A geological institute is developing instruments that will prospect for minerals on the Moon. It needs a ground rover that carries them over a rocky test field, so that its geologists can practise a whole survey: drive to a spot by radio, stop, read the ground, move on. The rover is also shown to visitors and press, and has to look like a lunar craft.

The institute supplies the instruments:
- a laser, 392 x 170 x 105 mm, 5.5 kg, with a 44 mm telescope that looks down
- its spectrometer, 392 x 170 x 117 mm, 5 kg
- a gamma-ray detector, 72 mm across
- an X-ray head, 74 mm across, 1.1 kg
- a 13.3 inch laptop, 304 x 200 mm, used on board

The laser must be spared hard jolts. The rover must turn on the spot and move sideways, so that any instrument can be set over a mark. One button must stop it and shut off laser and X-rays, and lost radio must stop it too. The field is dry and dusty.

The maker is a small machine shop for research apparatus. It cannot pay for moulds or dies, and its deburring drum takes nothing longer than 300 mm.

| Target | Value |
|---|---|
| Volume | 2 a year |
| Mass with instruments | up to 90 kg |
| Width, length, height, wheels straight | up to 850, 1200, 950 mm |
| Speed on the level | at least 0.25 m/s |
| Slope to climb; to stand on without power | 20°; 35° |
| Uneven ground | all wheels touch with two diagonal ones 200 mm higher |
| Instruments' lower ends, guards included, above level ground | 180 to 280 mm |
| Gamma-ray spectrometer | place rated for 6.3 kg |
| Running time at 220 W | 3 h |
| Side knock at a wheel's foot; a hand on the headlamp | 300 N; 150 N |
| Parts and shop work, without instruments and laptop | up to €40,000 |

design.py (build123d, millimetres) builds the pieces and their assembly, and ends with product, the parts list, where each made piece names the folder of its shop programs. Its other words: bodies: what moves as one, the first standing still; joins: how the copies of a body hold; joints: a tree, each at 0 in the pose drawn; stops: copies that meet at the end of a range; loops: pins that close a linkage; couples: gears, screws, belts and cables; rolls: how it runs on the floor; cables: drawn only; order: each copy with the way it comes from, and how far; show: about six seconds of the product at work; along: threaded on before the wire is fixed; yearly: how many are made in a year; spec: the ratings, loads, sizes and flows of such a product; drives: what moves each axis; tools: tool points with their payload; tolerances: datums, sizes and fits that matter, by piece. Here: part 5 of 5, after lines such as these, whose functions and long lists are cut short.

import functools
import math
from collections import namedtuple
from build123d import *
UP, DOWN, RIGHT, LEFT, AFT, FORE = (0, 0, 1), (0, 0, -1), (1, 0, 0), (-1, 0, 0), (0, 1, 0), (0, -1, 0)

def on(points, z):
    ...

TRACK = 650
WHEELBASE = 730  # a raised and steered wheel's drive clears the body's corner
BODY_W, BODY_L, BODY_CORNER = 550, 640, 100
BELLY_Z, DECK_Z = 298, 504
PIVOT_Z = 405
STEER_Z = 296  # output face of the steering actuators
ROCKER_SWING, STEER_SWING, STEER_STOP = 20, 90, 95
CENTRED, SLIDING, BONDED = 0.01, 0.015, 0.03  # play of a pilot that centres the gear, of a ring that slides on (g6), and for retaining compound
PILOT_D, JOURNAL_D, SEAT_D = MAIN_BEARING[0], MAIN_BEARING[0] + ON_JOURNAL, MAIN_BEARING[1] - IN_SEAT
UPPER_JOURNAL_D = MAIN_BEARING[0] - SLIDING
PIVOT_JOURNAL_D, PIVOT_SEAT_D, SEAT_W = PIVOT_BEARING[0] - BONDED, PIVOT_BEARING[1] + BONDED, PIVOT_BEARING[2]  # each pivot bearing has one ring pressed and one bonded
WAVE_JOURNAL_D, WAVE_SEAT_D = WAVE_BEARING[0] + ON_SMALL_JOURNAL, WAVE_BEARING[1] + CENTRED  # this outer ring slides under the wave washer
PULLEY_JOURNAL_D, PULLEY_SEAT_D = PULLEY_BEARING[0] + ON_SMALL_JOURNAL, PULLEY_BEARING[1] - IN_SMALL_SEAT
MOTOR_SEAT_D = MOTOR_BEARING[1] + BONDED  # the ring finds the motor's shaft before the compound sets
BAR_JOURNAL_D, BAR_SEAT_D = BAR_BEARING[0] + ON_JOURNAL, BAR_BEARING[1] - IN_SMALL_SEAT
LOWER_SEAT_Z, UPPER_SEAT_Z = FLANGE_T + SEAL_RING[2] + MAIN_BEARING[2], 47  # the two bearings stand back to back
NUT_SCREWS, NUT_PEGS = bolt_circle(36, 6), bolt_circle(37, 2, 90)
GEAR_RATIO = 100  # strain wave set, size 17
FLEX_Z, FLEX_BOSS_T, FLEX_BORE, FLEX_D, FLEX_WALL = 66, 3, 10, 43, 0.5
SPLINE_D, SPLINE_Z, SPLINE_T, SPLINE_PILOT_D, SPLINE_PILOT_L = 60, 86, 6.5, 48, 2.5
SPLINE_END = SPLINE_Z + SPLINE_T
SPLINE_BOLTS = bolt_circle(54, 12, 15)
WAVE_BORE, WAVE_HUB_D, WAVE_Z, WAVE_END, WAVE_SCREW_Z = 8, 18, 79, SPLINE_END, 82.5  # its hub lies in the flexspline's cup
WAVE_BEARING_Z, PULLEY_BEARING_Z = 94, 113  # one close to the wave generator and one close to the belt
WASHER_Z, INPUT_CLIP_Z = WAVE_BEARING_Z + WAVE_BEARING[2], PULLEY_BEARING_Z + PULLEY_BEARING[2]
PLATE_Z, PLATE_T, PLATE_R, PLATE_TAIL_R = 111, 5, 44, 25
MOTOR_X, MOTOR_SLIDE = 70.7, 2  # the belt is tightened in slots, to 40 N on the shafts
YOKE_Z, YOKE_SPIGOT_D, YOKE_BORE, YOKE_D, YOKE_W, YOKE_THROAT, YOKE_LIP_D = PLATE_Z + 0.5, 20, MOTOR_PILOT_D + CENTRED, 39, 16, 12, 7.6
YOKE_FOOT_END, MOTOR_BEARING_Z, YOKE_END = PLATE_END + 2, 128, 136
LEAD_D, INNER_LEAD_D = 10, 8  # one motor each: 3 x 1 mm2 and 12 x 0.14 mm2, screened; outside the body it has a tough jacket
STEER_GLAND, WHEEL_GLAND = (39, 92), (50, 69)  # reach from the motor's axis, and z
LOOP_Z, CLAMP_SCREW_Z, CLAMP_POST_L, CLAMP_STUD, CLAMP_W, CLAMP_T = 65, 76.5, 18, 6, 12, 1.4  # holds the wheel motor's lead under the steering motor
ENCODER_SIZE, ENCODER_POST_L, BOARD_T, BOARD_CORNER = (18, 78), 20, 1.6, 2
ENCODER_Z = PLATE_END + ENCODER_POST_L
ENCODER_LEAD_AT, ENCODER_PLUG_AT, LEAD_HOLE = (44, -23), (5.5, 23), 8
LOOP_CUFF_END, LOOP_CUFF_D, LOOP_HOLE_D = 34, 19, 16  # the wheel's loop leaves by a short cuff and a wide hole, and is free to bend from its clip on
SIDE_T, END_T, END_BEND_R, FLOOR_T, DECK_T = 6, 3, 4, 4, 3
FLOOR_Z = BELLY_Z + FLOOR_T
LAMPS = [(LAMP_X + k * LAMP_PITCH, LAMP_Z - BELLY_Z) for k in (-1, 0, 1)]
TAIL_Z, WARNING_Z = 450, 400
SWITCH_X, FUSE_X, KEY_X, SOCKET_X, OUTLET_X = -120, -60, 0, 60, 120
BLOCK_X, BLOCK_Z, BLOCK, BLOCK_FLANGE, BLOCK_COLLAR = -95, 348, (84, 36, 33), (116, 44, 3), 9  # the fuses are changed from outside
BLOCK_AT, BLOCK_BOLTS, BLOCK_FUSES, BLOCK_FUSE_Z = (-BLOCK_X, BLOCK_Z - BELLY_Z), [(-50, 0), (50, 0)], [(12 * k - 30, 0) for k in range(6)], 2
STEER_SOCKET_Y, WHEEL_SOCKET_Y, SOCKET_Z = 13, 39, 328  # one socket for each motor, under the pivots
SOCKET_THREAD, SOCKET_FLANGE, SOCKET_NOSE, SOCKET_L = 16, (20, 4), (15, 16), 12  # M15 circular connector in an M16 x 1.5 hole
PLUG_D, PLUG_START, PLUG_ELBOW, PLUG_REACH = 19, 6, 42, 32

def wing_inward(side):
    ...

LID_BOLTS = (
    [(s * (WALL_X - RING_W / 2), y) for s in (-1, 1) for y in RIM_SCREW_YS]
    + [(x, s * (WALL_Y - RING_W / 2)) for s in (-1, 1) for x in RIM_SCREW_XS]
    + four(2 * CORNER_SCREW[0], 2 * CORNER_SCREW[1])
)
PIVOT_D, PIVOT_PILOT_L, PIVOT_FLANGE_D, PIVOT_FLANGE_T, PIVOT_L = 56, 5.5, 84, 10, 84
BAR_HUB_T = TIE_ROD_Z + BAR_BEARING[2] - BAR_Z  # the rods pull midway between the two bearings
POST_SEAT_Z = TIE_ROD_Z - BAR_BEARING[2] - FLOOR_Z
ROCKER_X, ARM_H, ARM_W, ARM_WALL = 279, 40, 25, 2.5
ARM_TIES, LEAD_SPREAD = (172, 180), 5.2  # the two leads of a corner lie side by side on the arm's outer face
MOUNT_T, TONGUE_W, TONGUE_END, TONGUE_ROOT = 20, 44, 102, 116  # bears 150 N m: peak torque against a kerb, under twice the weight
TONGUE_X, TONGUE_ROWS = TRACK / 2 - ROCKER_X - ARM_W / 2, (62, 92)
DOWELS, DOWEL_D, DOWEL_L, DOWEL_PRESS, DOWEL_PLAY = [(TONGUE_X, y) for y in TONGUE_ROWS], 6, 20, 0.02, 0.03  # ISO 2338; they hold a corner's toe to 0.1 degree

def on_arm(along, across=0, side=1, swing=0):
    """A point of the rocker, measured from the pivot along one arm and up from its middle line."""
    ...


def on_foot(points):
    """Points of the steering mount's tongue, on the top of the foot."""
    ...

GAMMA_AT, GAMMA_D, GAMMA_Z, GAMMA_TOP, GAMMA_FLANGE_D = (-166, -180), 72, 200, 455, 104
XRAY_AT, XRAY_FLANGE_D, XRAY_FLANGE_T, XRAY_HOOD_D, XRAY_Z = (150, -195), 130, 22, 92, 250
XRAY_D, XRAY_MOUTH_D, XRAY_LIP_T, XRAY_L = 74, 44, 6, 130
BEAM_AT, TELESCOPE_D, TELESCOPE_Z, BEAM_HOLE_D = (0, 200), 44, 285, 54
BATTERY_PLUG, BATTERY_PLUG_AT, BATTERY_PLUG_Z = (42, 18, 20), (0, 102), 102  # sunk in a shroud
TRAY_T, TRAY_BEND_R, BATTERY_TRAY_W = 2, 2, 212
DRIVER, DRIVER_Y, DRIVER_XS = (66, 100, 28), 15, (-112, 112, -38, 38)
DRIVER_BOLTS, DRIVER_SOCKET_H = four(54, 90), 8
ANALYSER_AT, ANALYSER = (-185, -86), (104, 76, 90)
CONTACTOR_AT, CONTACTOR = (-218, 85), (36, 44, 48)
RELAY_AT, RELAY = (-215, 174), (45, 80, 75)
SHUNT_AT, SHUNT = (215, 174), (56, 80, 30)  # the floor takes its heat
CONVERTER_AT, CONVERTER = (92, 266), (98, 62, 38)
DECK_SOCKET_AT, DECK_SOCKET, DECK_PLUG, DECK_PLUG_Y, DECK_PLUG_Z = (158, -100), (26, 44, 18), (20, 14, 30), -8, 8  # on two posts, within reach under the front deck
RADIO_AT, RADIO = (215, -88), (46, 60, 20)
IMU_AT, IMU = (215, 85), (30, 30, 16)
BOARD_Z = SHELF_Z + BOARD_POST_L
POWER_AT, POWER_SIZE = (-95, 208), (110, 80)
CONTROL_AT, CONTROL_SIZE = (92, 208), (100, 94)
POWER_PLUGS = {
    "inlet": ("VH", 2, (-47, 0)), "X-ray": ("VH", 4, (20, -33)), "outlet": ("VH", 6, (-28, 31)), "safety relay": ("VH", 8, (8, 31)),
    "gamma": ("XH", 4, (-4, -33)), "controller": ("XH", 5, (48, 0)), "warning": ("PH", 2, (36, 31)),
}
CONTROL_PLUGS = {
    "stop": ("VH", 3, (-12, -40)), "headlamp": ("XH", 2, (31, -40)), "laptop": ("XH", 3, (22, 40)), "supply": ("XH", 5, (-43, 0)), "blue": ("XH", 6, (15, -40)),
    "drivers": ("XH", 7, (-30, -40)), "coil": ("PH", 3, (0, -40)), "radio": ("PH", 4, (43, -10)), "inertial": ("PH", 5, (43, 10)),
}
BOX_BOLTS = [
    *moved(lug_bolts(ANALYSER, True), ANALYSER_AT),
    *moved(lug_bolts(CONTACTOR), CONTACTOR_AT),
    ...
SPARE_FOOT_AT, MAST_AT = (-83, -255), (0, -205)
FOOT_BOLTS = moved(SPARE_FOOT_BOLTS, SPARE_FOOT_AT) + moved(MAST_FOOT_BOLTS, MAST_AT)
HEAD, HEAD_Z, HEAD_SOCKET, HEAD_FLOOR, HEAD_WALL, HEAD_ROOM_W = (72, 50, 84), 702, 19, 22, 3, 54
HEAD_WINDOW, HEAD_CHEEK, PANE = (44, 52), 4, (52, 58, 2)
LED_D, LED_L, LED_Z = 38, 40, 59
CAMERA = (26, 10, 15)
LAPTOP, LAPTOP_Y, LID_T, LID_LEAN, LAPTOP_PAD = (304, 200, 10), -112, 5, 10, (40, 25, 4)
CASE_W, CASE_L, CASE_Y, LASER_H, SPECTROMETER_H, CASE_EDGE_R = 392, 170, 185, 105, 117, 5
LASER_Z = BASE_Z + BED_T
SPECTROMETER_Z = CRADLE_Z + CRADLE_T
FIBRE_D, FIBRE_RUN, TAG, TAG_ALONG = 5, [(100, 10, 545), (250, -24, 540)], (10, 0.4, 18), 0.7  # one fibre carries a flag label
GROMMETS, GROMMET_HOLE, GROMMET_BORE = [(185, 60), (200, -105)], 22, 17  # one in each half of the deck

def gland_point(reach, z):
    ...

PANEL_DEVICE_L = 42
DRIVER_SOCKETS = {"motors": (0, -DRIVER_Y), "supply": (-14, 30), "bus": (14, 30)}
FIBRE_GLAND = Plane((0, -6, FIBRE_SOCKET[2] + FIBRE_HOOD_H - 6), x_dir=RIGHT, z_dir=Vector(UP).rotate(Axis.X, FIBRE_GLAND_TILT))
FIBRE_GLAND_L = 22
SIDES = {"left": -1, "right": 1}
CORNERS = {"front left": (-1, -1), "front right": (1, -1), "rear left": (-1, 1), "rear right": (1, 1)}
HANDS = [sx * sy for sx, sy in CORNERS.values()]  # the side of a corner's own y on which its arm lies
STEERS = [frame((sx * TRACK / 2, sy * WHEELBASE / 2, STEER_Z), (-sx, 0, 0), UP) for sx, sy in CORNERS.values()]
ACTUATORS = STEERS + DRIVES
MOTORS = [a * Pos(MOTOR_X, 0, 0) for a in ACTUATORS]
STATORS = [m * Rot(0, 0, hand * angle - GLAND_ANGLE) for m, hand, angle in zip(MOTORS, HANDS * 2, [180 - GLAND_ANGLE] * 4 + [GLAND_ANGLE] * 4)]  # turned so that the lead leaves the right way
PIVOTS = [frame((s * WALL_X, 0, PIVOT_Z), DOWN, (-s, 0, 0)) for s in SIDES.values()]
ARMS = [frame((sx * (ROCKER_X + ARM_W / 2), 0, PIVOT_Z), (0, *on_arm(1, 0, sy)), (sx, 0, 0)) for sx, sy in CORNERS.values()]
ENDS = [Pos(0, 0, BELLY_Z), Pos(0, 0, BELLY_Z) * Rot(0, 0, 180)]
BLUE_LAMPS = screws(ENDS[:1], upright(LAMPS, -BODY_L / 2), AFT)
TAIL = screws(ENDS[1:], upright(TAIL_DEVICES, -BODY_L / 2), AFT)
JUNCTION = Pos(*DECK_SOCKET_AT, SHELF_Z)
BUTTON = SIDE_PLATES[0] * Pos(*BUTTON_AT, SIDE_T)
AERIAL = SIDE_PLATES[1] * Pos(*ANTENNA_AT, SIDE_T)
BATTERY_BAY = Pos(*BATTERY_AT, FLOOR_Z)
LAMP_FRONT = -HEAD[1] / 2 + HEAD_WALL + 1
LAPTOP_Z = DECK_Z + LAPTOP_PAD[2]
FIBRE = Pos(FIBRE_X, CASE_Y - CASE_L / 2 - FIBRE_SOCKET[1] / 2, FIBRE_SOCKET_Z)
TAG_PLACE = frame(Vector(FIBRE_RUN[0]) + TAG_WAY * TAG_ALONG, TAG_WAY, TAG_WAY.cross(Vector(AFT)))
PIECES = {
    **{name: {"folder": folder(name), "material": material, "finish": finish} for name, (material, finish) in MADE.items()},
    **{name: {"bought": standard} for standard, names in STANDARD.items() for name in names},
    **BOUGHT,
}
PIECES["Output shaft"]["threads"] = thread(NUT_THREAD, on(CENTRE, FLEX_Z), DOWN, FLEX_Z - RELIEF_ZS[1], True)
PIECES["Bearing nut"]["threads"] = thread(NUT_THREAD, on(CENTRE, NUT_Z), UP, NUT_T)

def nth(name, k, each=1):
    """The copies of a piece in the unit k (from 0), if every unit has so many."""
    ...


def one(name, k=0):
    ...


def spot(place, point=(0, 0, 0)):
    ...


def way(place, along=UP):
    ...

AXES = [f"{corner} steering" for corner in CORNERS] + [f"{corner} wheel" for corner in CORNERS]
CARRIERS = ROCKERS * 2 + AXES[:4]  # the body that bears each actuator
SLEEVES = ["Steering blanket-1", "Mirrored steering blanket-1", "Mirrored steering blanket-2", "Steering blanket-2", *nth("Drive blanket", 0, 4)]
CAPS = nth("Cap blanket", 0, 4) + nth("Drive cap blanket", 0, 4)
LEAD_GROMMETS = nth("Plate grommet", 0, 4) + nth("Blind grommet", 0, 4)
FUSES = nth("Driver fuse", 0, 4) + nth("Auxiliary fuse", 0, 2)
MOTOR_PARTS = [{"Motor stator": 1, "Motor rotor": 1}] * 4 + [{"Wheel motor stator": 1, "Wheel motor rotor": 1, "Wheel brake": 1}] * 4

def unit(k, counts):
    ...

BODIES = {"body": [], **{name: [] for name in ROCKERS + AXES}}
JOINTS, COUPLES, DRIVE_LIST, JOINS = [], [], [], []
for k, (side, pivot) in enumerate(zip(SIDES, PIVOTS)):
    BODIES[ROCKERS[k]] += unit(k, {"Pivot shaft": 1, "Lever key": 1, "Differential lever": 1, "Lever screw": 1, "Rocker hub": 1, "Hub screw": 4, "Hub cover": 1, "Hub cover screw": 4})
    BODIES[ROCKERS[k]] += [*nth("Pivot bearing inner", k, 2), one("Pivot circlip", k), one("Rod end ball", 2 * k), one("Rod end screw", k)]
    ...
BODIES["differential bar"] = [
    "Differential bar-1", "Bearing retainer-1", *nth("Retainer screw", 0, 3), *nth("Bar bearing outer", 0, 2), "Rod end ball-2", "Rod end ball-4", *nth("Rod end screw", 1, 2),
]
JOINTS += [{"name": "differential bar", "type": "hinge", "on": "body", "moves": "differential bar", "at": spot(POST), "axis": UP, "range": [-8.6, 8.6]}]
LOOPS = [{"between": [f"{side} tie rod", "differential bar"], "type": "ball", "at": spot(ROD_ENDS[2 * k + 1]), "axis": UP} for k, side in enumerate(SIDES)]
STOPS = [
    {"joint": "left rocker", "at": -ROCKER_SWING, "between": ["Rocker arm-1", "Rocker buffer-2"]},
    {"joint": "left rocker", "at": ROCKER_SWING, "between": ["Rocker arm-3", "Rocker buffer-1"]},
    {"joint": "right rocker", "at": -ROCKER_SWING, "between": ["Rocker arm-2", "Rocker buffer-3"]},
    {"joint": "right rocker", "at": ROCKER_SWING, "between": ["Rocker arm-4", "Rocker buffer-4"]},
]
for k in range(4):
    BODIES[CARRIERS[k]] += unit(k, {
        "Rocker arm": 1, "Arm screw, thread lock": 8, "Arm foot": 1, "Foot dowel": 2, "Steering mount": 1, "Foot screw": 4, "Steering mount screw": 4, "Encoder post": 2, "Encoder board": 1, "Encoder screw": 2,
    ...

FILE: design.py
for k, (axis, carrier, actuator) in enumerate(zip(AXES, CARRIERS, ACTUATORS)):
    wave, motor = f"{axis} input", f"{axis} motor"
    stator, rotor, *brake = unit(k % 4, MOTOR_PARTS[k])
    BODIES[carrier] += [SLEEVES[k], CAPS[k], LEAD_GROMMETS[k], stator, *brake, *unit(k, {
        "Actuator housing": 1, "Main bearing outer": 2, "Lip seal": 1, "Circular spline": 1, "Input flange": 1, "Flange O-ring": 1, "Motor plate": 1,
        "Lower input bearing outer": 1, "Wave washer": 1, "Input bearing outer": 1, "Pulley yoke": 1, "Yoke bearing outer": 1,
        "Gear screw": len(SPLINE_BOLTS), "Yoke screw": 1, "Motor screw": 3, "Timing belt": 1, "Belt cover": 1, "Cover screw": 4, "Blanket tie": 1,
    })]
    BODIES[axis] += unit(k, {"Output shaft": 1, "Seal ring": 1, "Main bearing inner": 2, "Bearing spacer": 1, "Bearing nut": 1, "Nut set screw": len(NUT_SCREWS), "Flexspline": 1, "Flexspline screw": 6})
    BODIES[wave] = unit(k, {"Input shaft": 1, "Wave generator": 1, "Input set screw": 2, "Lower input bearing inner": 1, "Input bearing inner": 1, "Input circlip": 1, "Large pulley": 1})
    BODIES[motor] = [rotor, *unit(k, {"Small pulley": 1, "Motor set screw": 1, "Yoke bearing inner": 1})]
    hinge = {"type": "hinge", "on": carrier, "axis": way(actuator)}
    JOINTS += [
        {"name": axis, **hinge, "moves": axis, "at": spot(actuator), **({"range": [-STEER_SWING, STEER_SWING]} if k < 4 else {"axis": RIGHT})},
        {"name": wave, **hinge, "moves": wave, "at": spot(actuator, (0, 0, WASHER_Z)), **({} if k < 4 else {"axis": RIGHT})},
        {"name": motor, **hinge, "moves": motor, "at": spot(MOTORS[k], (0, 0, PLATE_Z)), **({} if k < 4 else {"axis": RIGHT})},
    ]
    COUPLES += [
        {"follows": wave, "drive": axis, "ratio": -GEAR_RATIO, "between": [one("Wave generator", k), one("Flexspline", k)], "unit": True},
        {"follows": motor, "drive": wave, "between": [one("Small pulley", k), one("Large pulley", k)], "belt": one("Timing belt", k)},
    ]
    # 0.13 N m x 240 x 0.65 is 20 N m; 8.7 A give 50, and the gear set bears 54; 4860 rpm / 240 is 120 deg/s, of which the steering uses half
    DRIVE_LIST += [{"joint": axis, "by": [stator, rotor], "rated": 20, "peak": 50, "speed": 60 if k < 4 else 120, "brake": bool(brake)}]
    JOINS += [[copy, one("Actuator housing", k), "press"] for copy in unit(k, {"Main bearing outer": 2, "Lip seal": 1})]
    JOINS += [[copy, one("Output shaft", k), "press"] for copy in (one("Seal ring", k), one("Main bearing inner", 2 * k))]
    JOINS += [[copy, one("Input shaft", k), "press"] for copy in unit(k, {"Lower input bearing inner": 1, "Input bearing inner": 1})]
    JOINS += [
        [one("Input bearing outer", k), one("Input flange", k), "press"], [one("Input circlip", k), one("Input shaft", k), "snap"],
        [one("Yoke bearing outer", k), one("Pulley yoke", k), "glue"],
        [LEAD_GROMMETS[k], one("Motor plate", k), "snap"], [one("Blanket tie", k), SLEEVES[k], "tie"],
        [CAPS[k], one("Belt cover", k), "glue"], [SLEEVES[k], one("Motor plate", k), "glue"],  # taped on, and peeled off for service
    ]

JOINS += [
    *[[copy, "Differential bar-1", "press"] for copy in nth("Bar bearing outer", 0, 2)], *[[copy, "Bar post-1", "press"] for copy in nth("Bar bearing inner", 0, 2)],
    ["Bar circlip-1", "Bar post-1", "snap"],
    # the body's blankets are taped on too
    ["Nose blanket-1", "Nose panel-1", "glue"], ["Tail blanket-1", "Tail panel-1", "glue"],
    ["Front deck blanket-1", "Front deck-1", "glue"], ["Rear deck blanket-1", "Rear deck-1", "glue"],
    ["Left blanket-1", "Left side plate-1", "glue"], ["Right blanket-1", "Right side plate-1", "glue"],
    *[[copy, "Front deck-1", "press"] for copy in nth("Deck nut", 0, len(FOOT_BOLTS))], *[[copy, "Electronics tray-1", "press"] for copy in nth("Board standoff", 0, 8)],
    *[[copy, "Tail panel-1", "press"] for copy in nth("Tail nut", 0, 2)],
    *[[one("Battery pad", k), one("Battery strap", k), "glue"] for k in (0, 1)],
    *[[copy, "Battery-1", "press"] for copy in ("Battery plug-1", "Pack fuse-1", "Charge fuse-1")],  # each is pushed into its contacts
    *[[copy, "Fuse block-1", "press"] for copy in FUSES], ["Deck plug-1", "Deck socket-1", "press"],  # likewise
    ["Fuse cover-1", "Fuse block-1", "press"],
    ["Telescope collar-1", "Floor-1", "glue"], ["Telescope collar-2", "Rear deck-1", "glue"],
    # each pad's halves stick to deck and laptop, and part from each other by hand
    *[[pad, other, "glue"] for k, deck in enumerate(("Front deck-1", "Rear deck-1")) for pad in nth("Laptop pad", k, 2) for other in (deck, "Laptop base-1")],
    ["Deck grommet-1", "Rear deck-1", "snap"], ["Deck grommet-2", "Front deck-1", "snap"],
    ["Lamp window-1", "Lamp hood-1", "glue"], ["Camera-1", "Lamp head-1", "glue"],
    ["Fibre socket-1", "Spectrometer-1", "glue"],  # screwed on from inside by the spectrometer's maker
]


# ================================================================ order of assembly
def put(copies, side=None, travel=None):
    copies = [copies] if isinstance(copies, str) else copies
    return {"put": copies, **({"from": list(side), "travel": travel} if side else {})}


def group(name, *steps):
    return {"group": name, "steps": list(steps)}


def laid_on(copy, how):
    return {"put": [copy], "in_place": how}


def bearing(name, k):
    return [one(f"{name} bearing inner", k), one(f"{name} bearing outer", k)]


def actuator_steps(k):
    back, front, inboard, outboard = (way(ACTUATORS[k], along) for along in (UP, DOWN, RIGHT, LEFT))
    steers, motor_screws = k < 4, [one("Yoke screw", k), *nth("Motor screw", k, 3)]
    return [
        group(
            f"wave {k}",
            put(one("Input shaft", k)), put(bearing("Lower input", k), back, 35), put(one("Wave generator", k), front, 20), put(one("Input set screw", 2 * k), outboard, 10),
        ),
        group(f"flange {k}", put(one("Input flange", k)), put(bearing("Input", k), back, 10), put(one("Wave washer", k), front, 15)),
        # a tube backs the upper bearing's inner ring while the shaft is pressed through it, until the washer is at its working height
        group(f"input {k}", put(f"@flange {k}"), put(f"@wave {k}", front, 40), put(one("Input circlip", k), back, 10)),
        group(f"shaft {k}", put(one("Output shaft", k)), put(one("Seal ring", k), back, 65)),
        group(f"yoke {k}", put(one("Pulley yoke", k)), put(bearing("Yoke", k), front, 25)),
        group(
            f"motor {k}",
            put(one("Motor plate", k)), put(f"@yoke {k}", back, 10), put(one("Small pulley", k), inboard, 35), put(unit(k % 4, MOTOR_PARTS[k]), front, 25),
            put(motor_screws[1::2], back, 15), put(one("Motor set screw", k), inboard, 25), put(LEAD_GROMMETS[k], back, 10),
        ),
        group(
            f"actuator {k}",
            put(one("Actuator housing", k)),
            put(one("Main bearing outer", 2 * k), front, 30), put(one("Main bearing outer", 2 * k + 1), back, 60),
            put(one("Main bearing inner", 2 * k), front, 30), put(one("Lip seal", k), front, 10),
            put(f"@shaft {k}", front, 65),  # a tube from behind backs the lower cone
            put(one("Bearing spacer", k), back, 70), put(one("Main bearing inner", 2 * k + 1), back, 60), put(one("Bearing nut", k), back, 45),
            put(nth("Nut set screw", k, len(NUT_SCREWS)), back, 45),
            *([put(one("Stop pin", k), front, 25), put(one("Encoder rod", k), back, 55), put(one("Clamp post", k), inboard, 10)] if steers else []),
            put(one("Circular spline", k), back, 50), put(one("Flexspline", k), back, 70), put(nth("Flexspline screw", k, 6), back, 75),
            put(one("Flange O-ring", k), back, 40), put(f"@input {k}", back, 55), put(f"@motor {k}", back, 55), put(nth("Gear screw", k, len(SPLINE_BOLTS)), back, 40),
            *([put(one("Magnet cup", k), back, 10), put(one("Cup set screw", k), inboard, 5), put(one("Encoder magnet", k), back, 5)] if steers else []),
            put(one("Large pulley", k), back, 20), put(one("Input set screw", 2 * k + 1), outboard, 40),
            laid_on(one("Timing belt", k), "wound"),  # an endless belt, slipped over the yoke and both pulleys
            put(motor_screws[::2], back, 35),  # the motor is drawn out in its slots, and all four are tightened
            *([
                put(nth("Encoder post", k, 2), back, 25), put(one("Encoder board", k), back, 10), put(nth("Encoder screw", k, 2), back, 10),
                put(one("Loop clamp", k), inboard, 35), put(one("Clamp screw", k), inboard, 40),
            ] if steers else []),
            put(one("Belt cover", k), back, 30), put(nth("Cover screw", k, 4), back, 35),
        ),
    ]


def corner_steps(k):
    sx, sy = list(CORNERS.values())[k]
    inward, outward = (-sx, 0, 0), (sx, 0, 0)
    return [
        *actuator_steps(k), *actuator_steps(4 + k),
        group(f"wheel {k}", put(one("Tyre", k)), put(one("Rim half", 2 * k), inward, 60), put(one("Rim half", 2 * k + 1), outward, 60), put(nth("Rim screw", k, 4), outward, 65)),
        group(
            f"corner {k}",
            put(f"@actuator {k}"), put(one("Steering mount", k), DOWN, 70), put(nth("Steering mount screw", k, 4), DOWN, 80),
            put(one("Wheel bracket", k), DOWN, 15), put(nth("Steering flange screw", k, 4), DOWN, 20),
            put(f"@actuator {4 + k}", inward, 75), put(nth("Drive mount screw", k, 4), outward, 80),
        ),
        {"put": [f"@corner {k}"], "path": [[0, 0, DOWEL_L / 2 + 2], [0, sy * 200, 0]]}, put(nth("Foot screw", k, 4), UP, 40),
        put(f"@wheel {k}", outward, 60), put(nth("Wheel screw", k, 4), outward, 70),
    ]


def arm_steps(k, outward):
    along = way(ARMS[k], RIGHT)
    return [
        group(f"foot {k}", put(one("Arm foot", k)), put(nth("Foot dowel", k, 2), UP, 15)),
        put(one("Rocker arm", k), along, 45), put(f"@foot {k}", along, 45), put(nth("Arm screw, thread lock", k, 8), outward, 20),
    ]

def wall_steps(k):
    side, s = list(SIDES.items())[k]
    inward, outward = (-s, 0, 0), (s, 0, 0)
    return [
        group(f"pivot {k}", put(one("Pivot housing", k)), put(bearing("Pivot", 2 * k + 1), inward, 12)),  # pressed by its outer ring
        group(f"pivot shaft {k}", put(one("Pivot shaft", k)), put(bearing("Pivot", 2 * k), inward, 115)),  # pressed by its inner ring
        group(
            f"wall {k}",
            put(f"{side.capitalize()} side plate-1"), put(f"@pivot {k}", inward, 20), put(nth("Pivot housing screw", k, 4), outward, 20),
            put(f"@pivot shaft {k}", outward, 120), put(one("Pivot circlip", k), inward, 25), put(one("Lever key", k), DOWN, 10),
            put(one("Differential lever", k), inward, 20), put(one("Lever screw", k), way(PIVOTS[k], AFT), 30),
        ),
        put(f"@wall {k}", outward, 120), put(nth("Side screw", k, 10), outward, 15),
        put(f"{side.capitalize()} blanket-1", outward, 15), put(unit(k, {"Motor socket": 2, "Wheel motor socket": 2}), outward, 15),
        put(nth("Rocker buffer", k, 2), outward, 10), put(nth("Buffer post", k, 2), outward, 25), put(nth("Buffer screw", k, 2), outward, 35),
    ]


def rocker_steps(k):
    outward = (list(SIDES.values())[k], 0, 0)
    return [
        group(f"rocker {k}", put(one("Rocker hub", k)), *arm_steps(k, outward), *arm_steps(k + 2, outward)),  # cures with its feet on a flat plate
        put(f"@rocker {k}", outward, 30), put(nth("Hub screw", k, 4), outward, 30),
    ]


def tie_rod_steps(k):
    inward = (-list(SIDES.values())[k], 0, 0)
    ends = [[one("Rod end", 2 * k + i), one("Rod end ball", 2 * k + i)] for i in (0, 1)]
    return [
        group(
            f"tie rod {k}",
            put(one("Tie rod", k)), put(one("Tie rod nut", 2 * k), FORE, 20), put(one("Tie rod nut", 2 * k + 1), AFT, 20), put(ends[0], FORE, 20), put(ends[1], AFT, 20),
        ),
        put(f"@tie rod {k}", inward, 30), put(one("Rod end screw", k), inward, 30), put(one("Rod end screw", 2 + k), UP, 30),
    ]


def every(name, count):
    return nth(name, 0, count)


ORDER = [
    put("Floor-1"), put("Frame ring-1", UP, 20), put(every("Floor screw", len(LID_BOLTS)), DOWN, 15),
    put("Nose panel-1", FORE, 120), put("Frame ring-2", UP, 20), put(nth("End screw", 0, 12)[:8], FORE, 10),
    group("tail", put("Tail panel-1"), put(every("Tail nut", 2), FORE, 5)), put("@tail", AFT, 120), put(nth("End screw", 1, 12)[:8], AFT, 10),
    *[put(nth("End screw", 6 * k + 4 + i, 2), way(end, -Vector(wing_inward(s))), 10) for k, end in enumerate(ENDS) for i, s in enumerate((-1, 1))],
    *wall_steps(0), *wall_steps(1),
    put("Nose blanket-1", FORE, 120), put("Tail blanket-1", AFT, 120), *rocker_steps(0), *rocker_steps(1),
    group(
        "bar",
        put("Differential bar-1"), put(bearing("Bar", 0), UP, 15), put(bearing("Bar", 1), UP, 10), put("Bearing retainer-1", UP, 5), put(every("Retainer screw", 3), UP, 10),
        put("Bar post-1", DOWN, 45), put("Bar circlip-1", UP, 10),
    ),
    put("@bar", UP, 210), put(every("Bar post screw", 4), DOWN, 15), *tie_rod_steps(0), *tie_rod_steps(1),
    put(["Gamma analyser-1", "Contactor-1", "Safety relay-1", "Shunt regulator-1", "Voltage converter-1", "Radio modem-1", "Inertial unit-1"], UP, 210),
    put(every("Lug screw, thread lock", len(BOX_BOLTS)), UP, 15),
    put("Fuse block-1", AFT, 40), put(every("Fuse block screw", 2), AFT, 15), put(FUSES, AFT, 15), put("Fuse cover-1", AFT, 15),
    put(every("Blue lamp", 3), FORE, 20), put(every("Lamp nut", 3), AFT, 20),
    put(["Stop switch-1", "Stop button-1"], LEFT, 45), put("Panel nut-1", RIGHT, 40),
    put(["Main switch-1", "Fuse holder-1", "Key switch-1", "Instrument socket-1", "Warning lamp-1"], AFT, 45), put(["Charging socket-1", "Socket cap-1"], AFT, 45),
    put(every("Panel nut", len(TAIL) + 1)[1:], FORE, 45),
    put("Antenna socket-1", RIGHT, 20), {"put": ["Antenna nut-1"], "path": [[-30, 0, 0], [0, 0, 40]]},
    group("X-ray", put("X-ray hood-1"), put("X-ray head-1", UP, 45), put(every("X-ray head screw", 3), DOWN, 15)),
    put("@X-ray", DOWN, 110), put(every("X-ray hood screw", 4), UP, 15),
    put("Gamma detector-1", UP, 310), put(every("Detector screw", 4), DOWN, 15), put("Laser hood-1", DOWN, 10), put(every("Laser hood screw", 4), DOWN, 15),
    put("Telescope collar-1", UP, 210),
    put(every("Motor driver", 4), UP, 210), put(every("Driver screw", 16), UP, 15),
    group(
        "electronics",
        put("Electronics tray-1"), put(every("Board standoff", 8), DOWN, 15), put(["Power board-1", "Controller board-1"], UP, 10), put(every("Board screw", 8), UP, 10),
    ),
    put(every("Tray post", 4), UP, 20), put("@electronics", UP, 150), put(every("Tray screw", 4), UP, 15),
    put(every("Socket post", 2), UP, 20), put("Deck socket-1", UP, 130), put(every("Deck socket screw", 2), UP, 15),
    put("Battery tray-1", UP, 210), put("Battery-1", UP, 210),
    *[step for k in (0, 1) for step in (group(f"strap {k}", put(one("Battery strap", k)), put(one("Battery pad", k), DOWN, 130)), put(f"@strap {k}", UP, 210))],
    put(every("Strap screw", 4), UP, 15), put(["Battery plug-1", "Pack fuse-1", "Charge fuse-1"], UP, 20),
    *[step for k in range(4) for step in corner_steps(k)],
    *[step for k, s in enumerate(SIDES.values()) for step in (put(one("Hub cover", k), (s, 0, 0), 10), put(nth("Hub cover screw", k, 4), (s, 0, 0), 10))],
    *[put(unit(k, {"Motor plug": 2, "Wheel motor plug": 2}), (s, 0, 0), 15) for k, s in enumerate(SIDES.values())],
    *[laid_on(tie, "tied") for tie in every("Arm tie", 4 * len(ARM_TIES))],
    # the sleeves are wrapped round and taped shut, and the caps are pulled on over them
    *[step for k in range(8) for step in (laid_on(SLEEVES[k], "wound"), laid_on(one("Blanket tie", k), "tied"), laid_on(CAPS[k], "wound"))],
    group("lamp back", put("Lamp back-1"), put("Headlamp-1", FORE, 10), put(every("Headlamp screw", 2), AFT, 10)),
    group(
        "mast",
        put("Lamp head-1"), put("Lamp hood-1", UP, 15), put("Lamp hood screw-1", LEFT, 12), put("Lamp hood screw-2", RIGHT, 12),
        put("Lamp window-1", AFT, 50), put("Camera-1", AFT, 50), put("@lamp back", AFT, 45), put(every("Lamp back screw", 4), AFT, 12),
        put("Mast-1", DOWN, 55), put("Mast foot-1", DOWN, 40), put(every("Mast screw", 2), AFT, 30),
    ),
    group(
        "laser",
        put("Laser unit-1"), put("Instrument bed-1", DOWN, 10), put("Instrument base-1", DOWN, 10), put(every("Laser screw", 4), DOWN, 70),
        put("Instrument cradle-1", UP, 40), put(every("Cradle screw", 4), UP, 15), put("Spectrometer-1", UP, 125),
        put(every("Cheek shim", 2), UP, 60), put(nth("Cheek screw", 0, 2), LEFT, 15), put(nth("Cheek screw", 1, 2), RIGHT, 15), put(["Fibre socket-1", "Fibre plug-1"], FORE, 10), put("Laser telescope-1", DOWN, 70),
    ),
    group(
        "rear deck",
        put("Rear deck-1"), put("Rear deck blanket-1", UP, 5), put("Deck grommet-1", UP, 10), put("Telescope collar-2", DOWN, 10),
        put("Seam strip-1", DOWN, 10), put(nth("Seam screw, thread lock", 1, 4), UP, 10),
        put(every("Isolator", 4), UP, 10), put(every("Isolator screw", 4), DOWN, 15), put("@laser", UP, 225), put(every("Bed screw", 4), UP, 20),
    ),
    group(
        "front deck",
        put("Front deck-1"), put(every("Deck nut", len(FOOT_BOLTS)), DOWN, 5), put("Front deck blanket-1", UP, 5), put("Deck grommet-2", UP, 10),
        put("Spare mast foot-1", UP, 10), put("@mast", UP, 10), put(every("Mast foot screw", len(FOOT_BOLTS)), UP, 70),
    ),
    put("@rear deck", UP, 225), put("Instrument plug-1", AFT, 15), put("Deck plug-1", UP, 15), put("@front deck", UP, 30),
    put(every("Deck screw, thread lock", len(LID_BOLTS)), UP, 15), put(nth("Seam screw, thread lock", 0, 4), UP, 10),
    put(every("Laptop pad", 4), UP, 10), put(["Laptop base-1", "Laptop keyboard-1", "Laptop lid-1", "Laptop screen-1"], LEFT, 320), put("Antenna-1", RIGHT, 15),
    laid_on("Fibre tag-1", "wound"),
]


# ================================================================ cables
BEND_RADIUS, LOOP_RADIUS = 3.15, 4.5  # in diameters: where a lead lies still, and where it flexes
LOOP_BOW, LOOP_RISE, LOOP_DROP = 154, 12, 77  # each wheel's loop is 330 long from its clip: from lock to lock it clears the tyre by 20 and bends to no less than R40
LEVER_LANE = 43.5  # the motors' inner leads pass the swinging levers so far from the pivots
LOW_LANE, FEED_Z = BLOCK_Z + 9, BLOCK_Z - 9  # the fuse block's leads run over the differential bar and under the tray
BLACK, RED, YELLOW, BLUE, GREY = "black rubber", "#b02020 plastic", "#d8c020 plastic", "#2a3f9a plastic", "grey plastic"


def lead(d, finish, corners, bodies=(), flexing=0):
    """A cable through its corners, each of them rounded. bodies: what carries each corner; the last holds on to the end. flexing: so many of the last bends hang free."""
    points = [Vector(p) for p in corners]
    bodies = [*bodies] or ["body"]
    bodies += bodies[-1:] * (len(points) - len(bodies))
    ways = [(b - a).normalized() for a, b in zip(points, points[1:])]
    through = [(bodies[0], points[0], ways[0])]
    radii = [BEND_RADIUS] * (len(ways) - 1 - flexing) + [LOOP_RADIUS] * flexing
    for body, corner, before, after, radius in zip(bodies[1:], points[1:], ways, ways[1:], radii):
        short = radius * d * math.tan(math.radians(before.get_angle(after)) / 2)
        through += [(body, corner - before * short, before), (body, corner + after * short, after)][:1 if short < 0.01 else 2]
    through.append((bodies[-1], points[-1], ways[-1]))
    return {"d": d, "finish": finish, "through": [[body, [round(v, 2) for v in p], [round(v, 4) for v in w]] for body, p, w in through]}


def rising(terminal, z):
    return [terminal, (*terminal[:2], z)]


def falling(terminal, z):
    return rising(terminal, z)[::-1]


def arch(start, end, z, *via):
    """From one upright terminal to another, at the height z."""
    return [*rising(start, z), *on(via, z), *falling(end, z)]


def on_box(at, size, x=0, y=0):
    return at[0] + x, at[1] + y, FLOOR_Z + size[2]


def on_driver(x, socket, aside=0):
    return x + DRIVER_SOCKETS[socket][0] + aside, DRIVER_Y + DRIVER_SOCKETS[socket][1], FLOOR_Z + DRIVER[2] + DRIVER_SOCKET_H


def on_power(plug, aside=0):
    x, y = POWER_PLUGS[plug][2]
    return POWER_AT[0] + x, POWER_AT[1] + y + aside, BOARD_Z + BOARD_T


def on_control(plug, aside=0):
    x, y = CONTROL_PLUGS[plug][2]
    return CONTROL_AT[0] + x + aside, CONTROL_AT[1] + y, BOARD_Z + BOARD_T


def at_tail(x, ahead=0, z=TAIL_Z):
    return x, BODY_L / 2 - PANEL_DEVICE_L - ahead, z


def at_block(way, ahead=0, z=LOW_LANE):
    """The back of the fuse block has an outlet behind each fuse, and its three feeds under them."""
    return BLOCK_X - BLOCK_FUSES[way][0], BODY_L / 2 - BLOCK[2] - ahead, z


def block_feed(way, lane):
    """Along its lane under the tray, and down to a feed."""
    return [(lane, 185, LOW_LANE), (lane, 215, FEED_Z), at_block(way, 25, FEED_Z), at_block(way, 0, FEED_Z)]


def on_junction(x, plug=False):
    return spot(JUNCTION, (x, DECK_PLUG_Y, DECK_PLUG_Z + DECK_PLUG[2]) if plug else (x, 14, DECK_SOCKET[2]))


def from_outlet(aside, x, z):
    """Up from the instrument plug and into the back of a case, with room for the isolators' sway."""
    start = (OUTLET_X + aside, BODY_L / 2 + PLUG_ELBOW, TAIL_Z + PLUG_REACH)
    return [*rising(start, DECK_Z + 20), (x, start[1], z), (x, CASE_BACK, z)]


def through_deck(grommet, x, y, z0, z1):
    return [(GROMMETS[grommet][0] + x, GROMMETS[grommet][1] + y, z) for z in (z0, z1)]


def in_mast(x, y, z0, z1):
    return [(MAST_AT[0] + x, MAST_AT[1] + y, z) for z in (z0, z1)]


def corner_cables(k):
    """Each motor's lead runs along the arm, and arches over the hub, with slack for the rocker, into its socket; from there a lead goes on to the driver."""
    sx, sy = list(CORNERS.values())[k]
    plug_x, face_x, motor_x, axis_y = BODY_W / 2 + PLUG_ELBOW, ROCKER_X + ARM_W + LEAD_D / 2, TRACK / 2 - MOTOR_X, WHEELBASE / 2
    steer_z, loop_z, bow = STEER_Z + STEER_GLAND[1], STEER_Z + LOOP_Z, axis_y + LOOP_BOW

    def here(*points):
        return [(sx * x, sy * y, z) for x, y, z in points]

    def to_arm(socket_y, knee, top, across):
        on_face = [(face_x, y, PIVOT_Z + z) for y, z in (on_arm(ARM_TIES[0] - 16, across), on_arm(ARM_TIES[1] + 19, across))]
        return here((plug_x, socket_y, SOCKET_Z + PLUG_REACH), (plug_x, socket_y, top), (plug_x - 4, knee, top), *on_face)

    def to_driver(socket_y, knee, z, aside):
        way_in = here((BODY_W / 2 - SOCKET_L, socket_y, SOCKET_Z), (knee, socket_y, SOCKET_Z), (knee - 24, LEVER_LANE, z), (150, LEVER_LANE, z))
        return lead(INNER_LEAD_D, BLACK, way_in + falling(on_driver(DRIVER_XS[k], "motors", sx * aside), z))

    def to_gland(stator, reach, z, straight):
        return [spot(stator, gland_point(r, z)) for r in (reach + straight, reach)]

    steer = to_arm(STEER_SOCKET_Y, 98, 430, LEAD_SPREAD) + here((face_x, 232, steer_z), (TRACK / 2 - TONGUE_X, axis_y - 75, steer_z)) + to_gland(STATORS[k], *STEER_GLAND, 13.6)
    wheel = to_arm(WHEEL_SOCKET_Y, 89, 416, -LEAD_SPREAD) + here((face_x, 243, loop_z + 11), (motor_x, axis_y - 69, loop_z))
    loop = here((motor_x, axis_y + LOOP_CUFF_END + 6, loop_z), (motor_x, bow, loop_z + LOOP_RISE), (motor_x - 4, bow, loop_z - LOOP_DROP)) + to_gland(STATORS[4 + k], *WHEEL_GLAND, 26)
    # the encoder's three cores join the sleeve of the steering motor's lead at its gland
    under_board, (hole_x, hole_y), gland_z = ENCODER_Z - 1.4, ENCODER_LEAD_AT, STEER_GLAND[1]
    down = [(hole_x, hole_y, gland_z), (hole_x, 17, gland_z)] if HANDS[k] > 0 else [(hole_x, hole_y, gland_z + 5.5)]
    encoder = [(ENCODER_PLUG_AT[0], -ENCODER_PLUG_AT[1], under_board), (hole_x, hole_y, under_board), *down]
    return [
        to_driver(STEER_SOCKET_Y, 228, 378, 12), to_driver(WHEEL_SOCKET_Y, 243, 388, -12),
        lead(LEAD_D, BLACK, steer, ["body", "body", CARRIERS[k]]),
        lead(LEAD_D, BLACK, wheel + loop, ["body"] * 2 + [CARRIERS[k]] * 7 + [AXES[k]], flexing=4),
        lead(2.5, GREY, [spot(STEERS[k], p) for p in encoder], [CARRIERS[k]]),
    ]


MINUS, PLUS, CHARGE = [spot(BATTERY_BAY, (BATTERY_PLUG_AT[0] + x, BATTERY_PLUG_AT[1], TRAY_T + BATTERY_PLUG_Z + BATTERY_PLUG[2])) for x in (-14, -2, 12)]
BUS_XS = sorted(DRIVER_XS, reverse=True)
STOP_TERMINAL, SMA_TERMINAL = spot(BUTTON, (0, 0, -PANEL_DEVICE_L)), spot(AERIAL, (0, 0, -SIDE_T - 8))
INTERLOCK = spot(BUTTON, (-5, 0, -PANEL_DEVICE_L))
GLAND = FIBRE * Location(FIBRE_GLAND)
PORT_X, PORT_Z, CASE_BACK = LAPTOP[0] / 2, LAPTOP_Z + LAPTOP[2] / 2 + 1, CASE_Y + CASE_L / 2
CAMERA_BACK = MAST_AT[1] + LAMP_FRONT + PANE[2] + 2.5 + CAMERA[1]


def from_gland(x, y):
    return [spot(GLAND, (x, y, FIBRE_GLAND_L)), spot(GLAND, (x, y, FIBRE_GLAND_L + 24))]


def blue_lamp_lead(k):
    """Beside the battery and along the nose, so that the battery lifts out past it."""
    plug, (x, y, z) = on_control("blue", 5 - 5 * k), spot(BLUE_LAMPS[k], (0, 0, -18))
    lane, behind = z + 8 - 4 * k, y + 10
    return lead(2.5, BLUE, [*rising(plug, lane), (plug[0], behind, lane), (x + 24, behind, lane + 1), (x, behind, z), (x, y, z)])


# Rails
#   21 to 29.4 V     battery > its own fuse 40 A > panel fuse 30 A > main switch > contactor and fuse block (4 mm2)
#                    charging socket > the battery's own fuse 10 A > its protection board
#   motors           contactor > fuse block, 15 A each > four drivers (1.5 mm2), 2 x 10 A peak in the motors (1 mm2)
#                    fuse block, 10 A > shunt regulator, which holds this rail under 30.5 V: down a slope of 35 degrees the motors return 55 W
#   24 V, 5.1 A      fuse block, 10 A > converter (1 mm2) > power board > spectrometer 15 W, safety relay 2 W and through it the laser 60 W
#                    power board > controller > contactor coil 3 W, four brakes 3 W each, headlamp 3 W, three blue lamps
#   12 V, 2 A        power board > gamma analyser 8 W, and through the safety relay the X-ray head 10 W
#   5 V, 2 A         controller > its own 3.3 V, radio 1 W, inertial unit; drivers > encoders; the laptop has its own battery and feeds the camera
# The power board's fuses reset themselves. All others are changed at the tail, or on the battery.
# Drives and sensors
#   each corner      one driver and two leads of 15 cores: 3 phases, 2 for 5 V, 3 Hall sensors, 4 for the motor's encoder, and the brake's 2 (coding 2) or the steering encoder's 3 (coding 1)
#   CAN              controller > four drivers in a chain, and through the power board to gamma analyser and X-ray head
#   release          controller > the brake feed and both safe-torque-off inputs of each driver, in the lead that carries its CAN
#   serial           controller > radio, inertial unit and laptop
# Stop: one closed contact of the button feeds the contactor's coil and, through a relay beside that coil, the release line.
#   The controller drops both coils when the radio falls silent or the rover tilts past 35 degrees.
# X-rays and laser: the button's other contact and the key lie in one channel of the safety relay, the contactor's auxiliary contact and the key in the other.
#   Its three contacts cut the X-ray head's supply, the laser's supply and the laser's interlock, and close only when the key is turned to start.
#   The warning lamp hangs on those two supplies, behind the relay, and the controller reads it.
CABLES = [
    *[cable for k in range(4) for cable in corner_cables(k)],
    # supply
    lead(5, RED, [*rising(PLUS, TAIL_Z), at_tail(FUSE_X + 4, 170), at_tail(FUSE_X + 4)]),
    lead(5, RED, [at_tail(FUSE_X - 4), at_tail(FUSE_X - 4, 22), at_tail(SWITCH_X + 4, 22), at_tail(SWITCH_X + 4)]),
    lead(5, RED, [at_tail(SWITCH_X - 4), at_tail(SWITCH_X - 4, 40), *falling(on_box(CONTACTOR_AT, CONTACTOR, 9, 0), TAIL_Z)]),
    lead(5, RED, [*rising(on_box(CONTACTOR_AT, CONTACTOR, -9, 12), 372), (-152, 130, LOW_LANE), *block_feed(5, -152)]),
    lead(5, RED, [*rising(on_box(CONTACTOR_AT, CONTACTOR, 9, 12), 372), (-144, 116, LOW_LANE), *block_feed(4, -144)]),
    lead(5, BLACK, [*rising(MINUS, 443), (-136, 80, 443), (-136, 80, LOW_LANE), *block_feed(3, -136)]),
    lead(5, BLACK, [at_tail(SOCKET_X), at_tail(SOCKET_X, 170), *falling(CHARGE, TAIL_Z)]),
    lead(5, GREY, [at_block(0), at_block(0, 19), *falling(on_box(CONVERTER_AT, CONVERTER, -35, 2), LOW_LANE)]),
    lead(5, GREY, [at_block(1), at_block(1, 34), (50, 253, LOW_LANE), (125, 212, LOW_LANE), *falling(on_box(SHUNT_AT, SHUNT, 0, 25), LOW_LANE)]),
    lead(5, GREY, [(CONVERTER_AT[0] - CONVERTER[0] / 2, 244, 322), (-196, 240, 322), (-196, 240, 424), *falling(on_power("inlet"), 424)]),
    *[
        lead(6, GREY, [at_block(5 - k), at_block(5 - k, 150 - 8 * k), (on_driver(x, "supply")[0], 90, LOW_LANE), *falling(on_driver(x, "supply"), LOW_LANE)])
        for k, x in enumerate(sorted(DRIVER_XS))
    ],
    lead(4, GREY, arch(on_power("controller"), on_control("supply"), 428, (-34, 156), (34, 156))),
    # CAN and release, stop, safety relay, radio and inertial unit
    lead(5, BLUE, arch(on_control("drivers"), on_driver(BUS_XS[0], "bus", 5), 422)),
    *[lead(5, BLUE, arch(on_driver(a, "bus", -5), on_driver(b, "bus", 5), 367)) for a, b in zip(BUS_XS, BUS_XS[1:])],
    lead(3, RED, [*rising(on_control("stop"), STOP_TERMINAL[2]), (0, *STOP_TERMINAL[1:]), STOP_TERMINAL]),
    lead(3, RED, arch(on_control("coil"), on_box(CONTACTOR_AT, CONTACTOR, 0, -14), 436, (0, 110))),
    lead(6, GREY, arch(on_power("safety relay"), on_box(RELAY_AT, RELAY, 0, 15), 434, (-140, 190))),
    lead(3, RED, [*rising(on_box(RELAY_AT, RELAY, 10, -15), INTERLOCK[2] - 10), (-205, *INTERLOCK[1:]), INTERLOCK]),
    lead(3, RED, arch(on_box(RELAY_AT, RELAY, -18, -30), on_box(CONTACTOR_AT, CONTACTOR, -12, -6), 392)),
    lead(4, RED, [*rising(on_box(RELAY_AT, RELAY, 0, 32), 463), (-150, 245, 463), (KEY_X, 245, 463), at_tail(KEY_X, 12), at_tail(KEY_X)]),
    lead(3, RED, [*rising(on_power("warning"), 418), (-25, 248, 418), at_tail(KEY_X, 14, WARNING_Z), at_tail(KEY_X, 0, WARNING_Z)]),
    lead(3, GREY, arch(on_control("radio"), on_box(RADIO_AT, RADIO, -10, 15), 450)),
    lead(3, GREY, arch(on_control("inertial"), on_box(IMU_AT, IMU), 425)),
    lead(3, BLACK, [*rising(on_box(RADIO_AT, RADIO, 10, -20), SMA_TERMINAL[2] - 40), (RADIO_AT[0] + 10, *SMA_TERMINAL[1:]), SMA_TERMINAL]),
    # lamps, camera and laptop; the deck plug's two leads are long enough to lift the front deck by 200
    *[blue_lamp_lead(k) for k in range(len(LAMPS))],
    lead(3, BLACK, arch(on_control("headlamp"), on_junction(-5), 466)),
    lead(3, BLACK, arch(on_control("laptop"), on_junction(5), 480, (150, 150))),
    lead(3, BLACK, [*rising(on_junction(-5, True), 455), (205, -175, 460), (160, -250, 478), *in_mast(1.7, -1.2, 478, HEAD_Z + LED_Z - LED_D / 2)]),
    lead(3, BLACK, [
        *rising(on_junction(5, True), 445), (190, -55, 465), (238, -75, 475), *through_deck(1, 4, 0, 480, 522), (232, -85, 509), (222, -58, 507), (175, -60, PORT_Z), (PORT_X, -60, PORT_Z),
    ]),
    lead(2.5, BLACK, [
        (-1.6, CAMERA_BACK, HEAD_Z + HEAD_FLOOR + 10), *in_mast(-1.6, 1.8, HEAD_Z + HEAD_FLOOR + 10, 486),
        *through_deck(1, -4, 0, 486, 524), (175, -80, PORT_Z), (PORT_X, -80, PORT_Z),
    ]),
    # instruments
    lead(4, GREY, arch(on_power("gamma"), on_box(ANALYSER_AT, ANALYSER, 35, 15), 456)),
    lead(5, BLACK, arch(on_box(ANALYSER_AT, ANALYSER, 0, -15), (*GAMMA_AT, GAMMA_TOP), 478)),
    lead(4, GREY, arch(on_power("X-ray"), (*XRAY_AT, XRAY_Z + XRAY_LIP_T + XRAY_L + 10), 430, (125, -35))),
    lead(6, GREY, [*rising(on_power("outlet"), 426), (-85, 256, 426), (40, 256, 434), (85, 232, 444), at_tail(OUTLET_X, 40), at_tail(OUTLET_X)]),
    lead(5, BLACK, from_outlet(4, 165, LASER_Z + 40)),  # supply and interlock
    lead(5, BLACK, from_outlet(-4, 150, SPECTROMETER_Z + 20)),
    lead(4, BLACK, [(-150, CASE_BACK + y, z) for y, z in ((0, SPECTROMETER_Z + 30), (24, SPECTROMETER_Z + 30), (24, LASER_Z + 70), (0, LASER_Z + 70))]),  # trigger
    # two fibres from the telescope to the spectrometer, and its data lead
    lead(FIBRE_D, YELLOW, [
        *from_gland(-4, 2), (120, 14, 770), (98, 10, 700), FIBRE_RUN[0], TAG_PLACE.position, FIBRE_RUN[1], (250, 56, 532), *through_deck(0, -1, -4, 535, 470),
        (110, BEAM_AT[1], 470), (TELESCOPE_D / 2, BEAM_AT[1], 470),
    ]),
    lead(FIBRE_D, YELLOW, [
        *from_gland(4, 2), (158, 14, 775), (146, 14, 700), (135, -20, 540), (185, -50, 510), (236, -36, 510), (232, 70, 524), *through_deck(0, 2, 4, 528, 460),
        (110, BEAM_AT[1], 460), (TELESCOPE_D / 2, BEAM_AT[1], 460),
    ]),
    lead(4, BLUE, [*from_gland(0, -5), (138, 22, 760), (128, 26, 690), (135, -2, 565), (186, -24, 554), (186, -24, PORT_Z), (PORT_X, -24, PORT_Z)]),
]

TURN_ANGLE = round(math.degrees(math.atan(WHEELBASE / TRACK)))


def steered(angles):
    return dict(zip(AXES, angles))


def seats(size, d, *levels, **more):
    return [{"at": [d / 2, 0, z], "size": size, **more} for z in levels]


CONCENTRIC = {"position": 0.025}  # what centres the gear
DOWELLED = {"size": "JS7", "position": 0.015}
TOLERANCES = {name: {"features": features} for name, features in {  # seats, journals and pilots, about the sizes as drawn
    "Actuator housing": seats("JS6", SEAT_D, LOWER_SEAT_Z - 4, UPPER_SEAT_Z + 4, **CONCENTRIC) + seats("H6", SPLINE_D, SPLINE_END, **CONCENTRIC),
    "Output shaft": seats("js6", JOURNAL_D, LOWER_SEAT_Z - 4) + seats("js6", UPPER_JOURNAL_D, UPPER_SEAT_Z + 4) + seats("js6", FLEX_BORE - CENTRED, FLEX_Z + 1, **CONCENTRIC),
    "Input flange": (
        seats("JS6", WAVE_SEAT_D, WASHER_Z - 2, **CONCENTRIC) + seats("JS6", PULLEY_SEAT_D, PULLEY_BEARING_Z + 2, **CONCENTRIC) + seats("js6", SPLINE_D - CENTRED, SPLINE_END + 3, **CONCENTRIC)
    ),
    "Input shaft": (
        seats("js5", WAVE_JOURNAL_D, WASHER_Z - 2) + seats("js5", PULLEY_JOURNAL_D, PULLEY_BEARING_Z + 2) + seats("js6", WAVE_BORE - CENTRED, SPLINE_Z + 4, **CONCENTRIC)
    ),
    "Pulley yoke": seats("JS7", YOKE_BORE, YOKE_Z + 2) + seats("JS7", MOTOR_SEAT_D, MOTOR_BEARING_Z + 2, **CONCENTRIC),
    "Steering mount": [{"at": [x + (DOWEL_D + DOWEL_PLAY) / 2, y, z], **DOWELLED} for x, y, z in on(DOWELS, MOUNT_T / 2)],
    "Arm foot": [{"at": [x + (DOWEL_D - DOWEL_PRESS) / 2, y - DOWEL_L / 4, z], **DOWELLED} for x, y, z in on_foot(DOWELS)],
    "Pivot housing": seats("JS6", PIVOT_SEAT_D, 0) + seats("JS6", SEAT_D, PIVOT_L - 4),
    "Pivot shaft": seats("js6", JOURNAL_D, 0) + seats("js6", PIVOT_JOURNAL_D, PIVOT_L - 4),
    "Differential bar": seats("JS6", BAR_SEAT_D, BAR_HUB_T - 4), "Bar post": seats("js6", BAR_JOURNAL_D, POST_SEAT_Z + 4),
}.items()}
GROUND = [-TRACK / 2, -WHEELBASE / 2, 0]
LOADS = [
    {"on": "Rim half-1", "newtons": 400, "way": UP, "at": GROUND},  # twice a wheel's share of the weight
    {"on": "Rim half-1", "newtons": 360, "way": AFT, "at": GROUND},  # peak torque against a kerb
    {"on": "Rim half-1", "newtons": 540, "way": [0, -0.67, 0.74], "at": GROUND},  # peak torque that pulls the wheel forward under that weight, and lifts the mount's tongue
    {"on": "Rim half-1", "newtons": 300, "way": RIGHT, "at": GROUND},  # a knock from the side
    {"on": "Lamp head-1", "newtons": 150, "way": AFT},  # a hand
]

product = {
    "name": "Lunar prospecting rover with spectrometers",
    "yearly": 2,
    "pieces": PIECES,
    "bodies": BODIES,
    "joins": JOINS,
    "joints": JOINTS,
    "stops": STOPS,
    "loops": LOOPS,
    "couples": COUPLES,
    "drives": DRIVE_LIST,
    "rolls": {"along": FORE, "wheels": [[AXES[4 + k], one("Tyre", k)] for k in range(4)]},
    "tools": [{"on": "Gamma detector-1", "at": [*GAMMA_AT, GAMMA_Z], "payload_kg": 6.3}],
    "tolerances": TOLERANCES,
    "cables": CABLES,
    "order": ORDER,
    "show": [
        {"light": True, "seconds": 0.3},
        {"move": {"roll": 450}, "seconds": 1.6},
        {"move": steered([hand * TURN_ANGLE for hand in HANDS]), "seconds": 0.9},
        {"move": steered([STEER_SWING] * 4), "seconds": 1.2},
        {"move": steered([0] * 4), "seconds": 1.0},
        {"move": {"roll": 700}, "seconds": 1.0},
    ],
    "spec": {"grams": 75000, "volts": 25.9, "watts": 220, "run_hours": 3, "loads": LOADS},
}
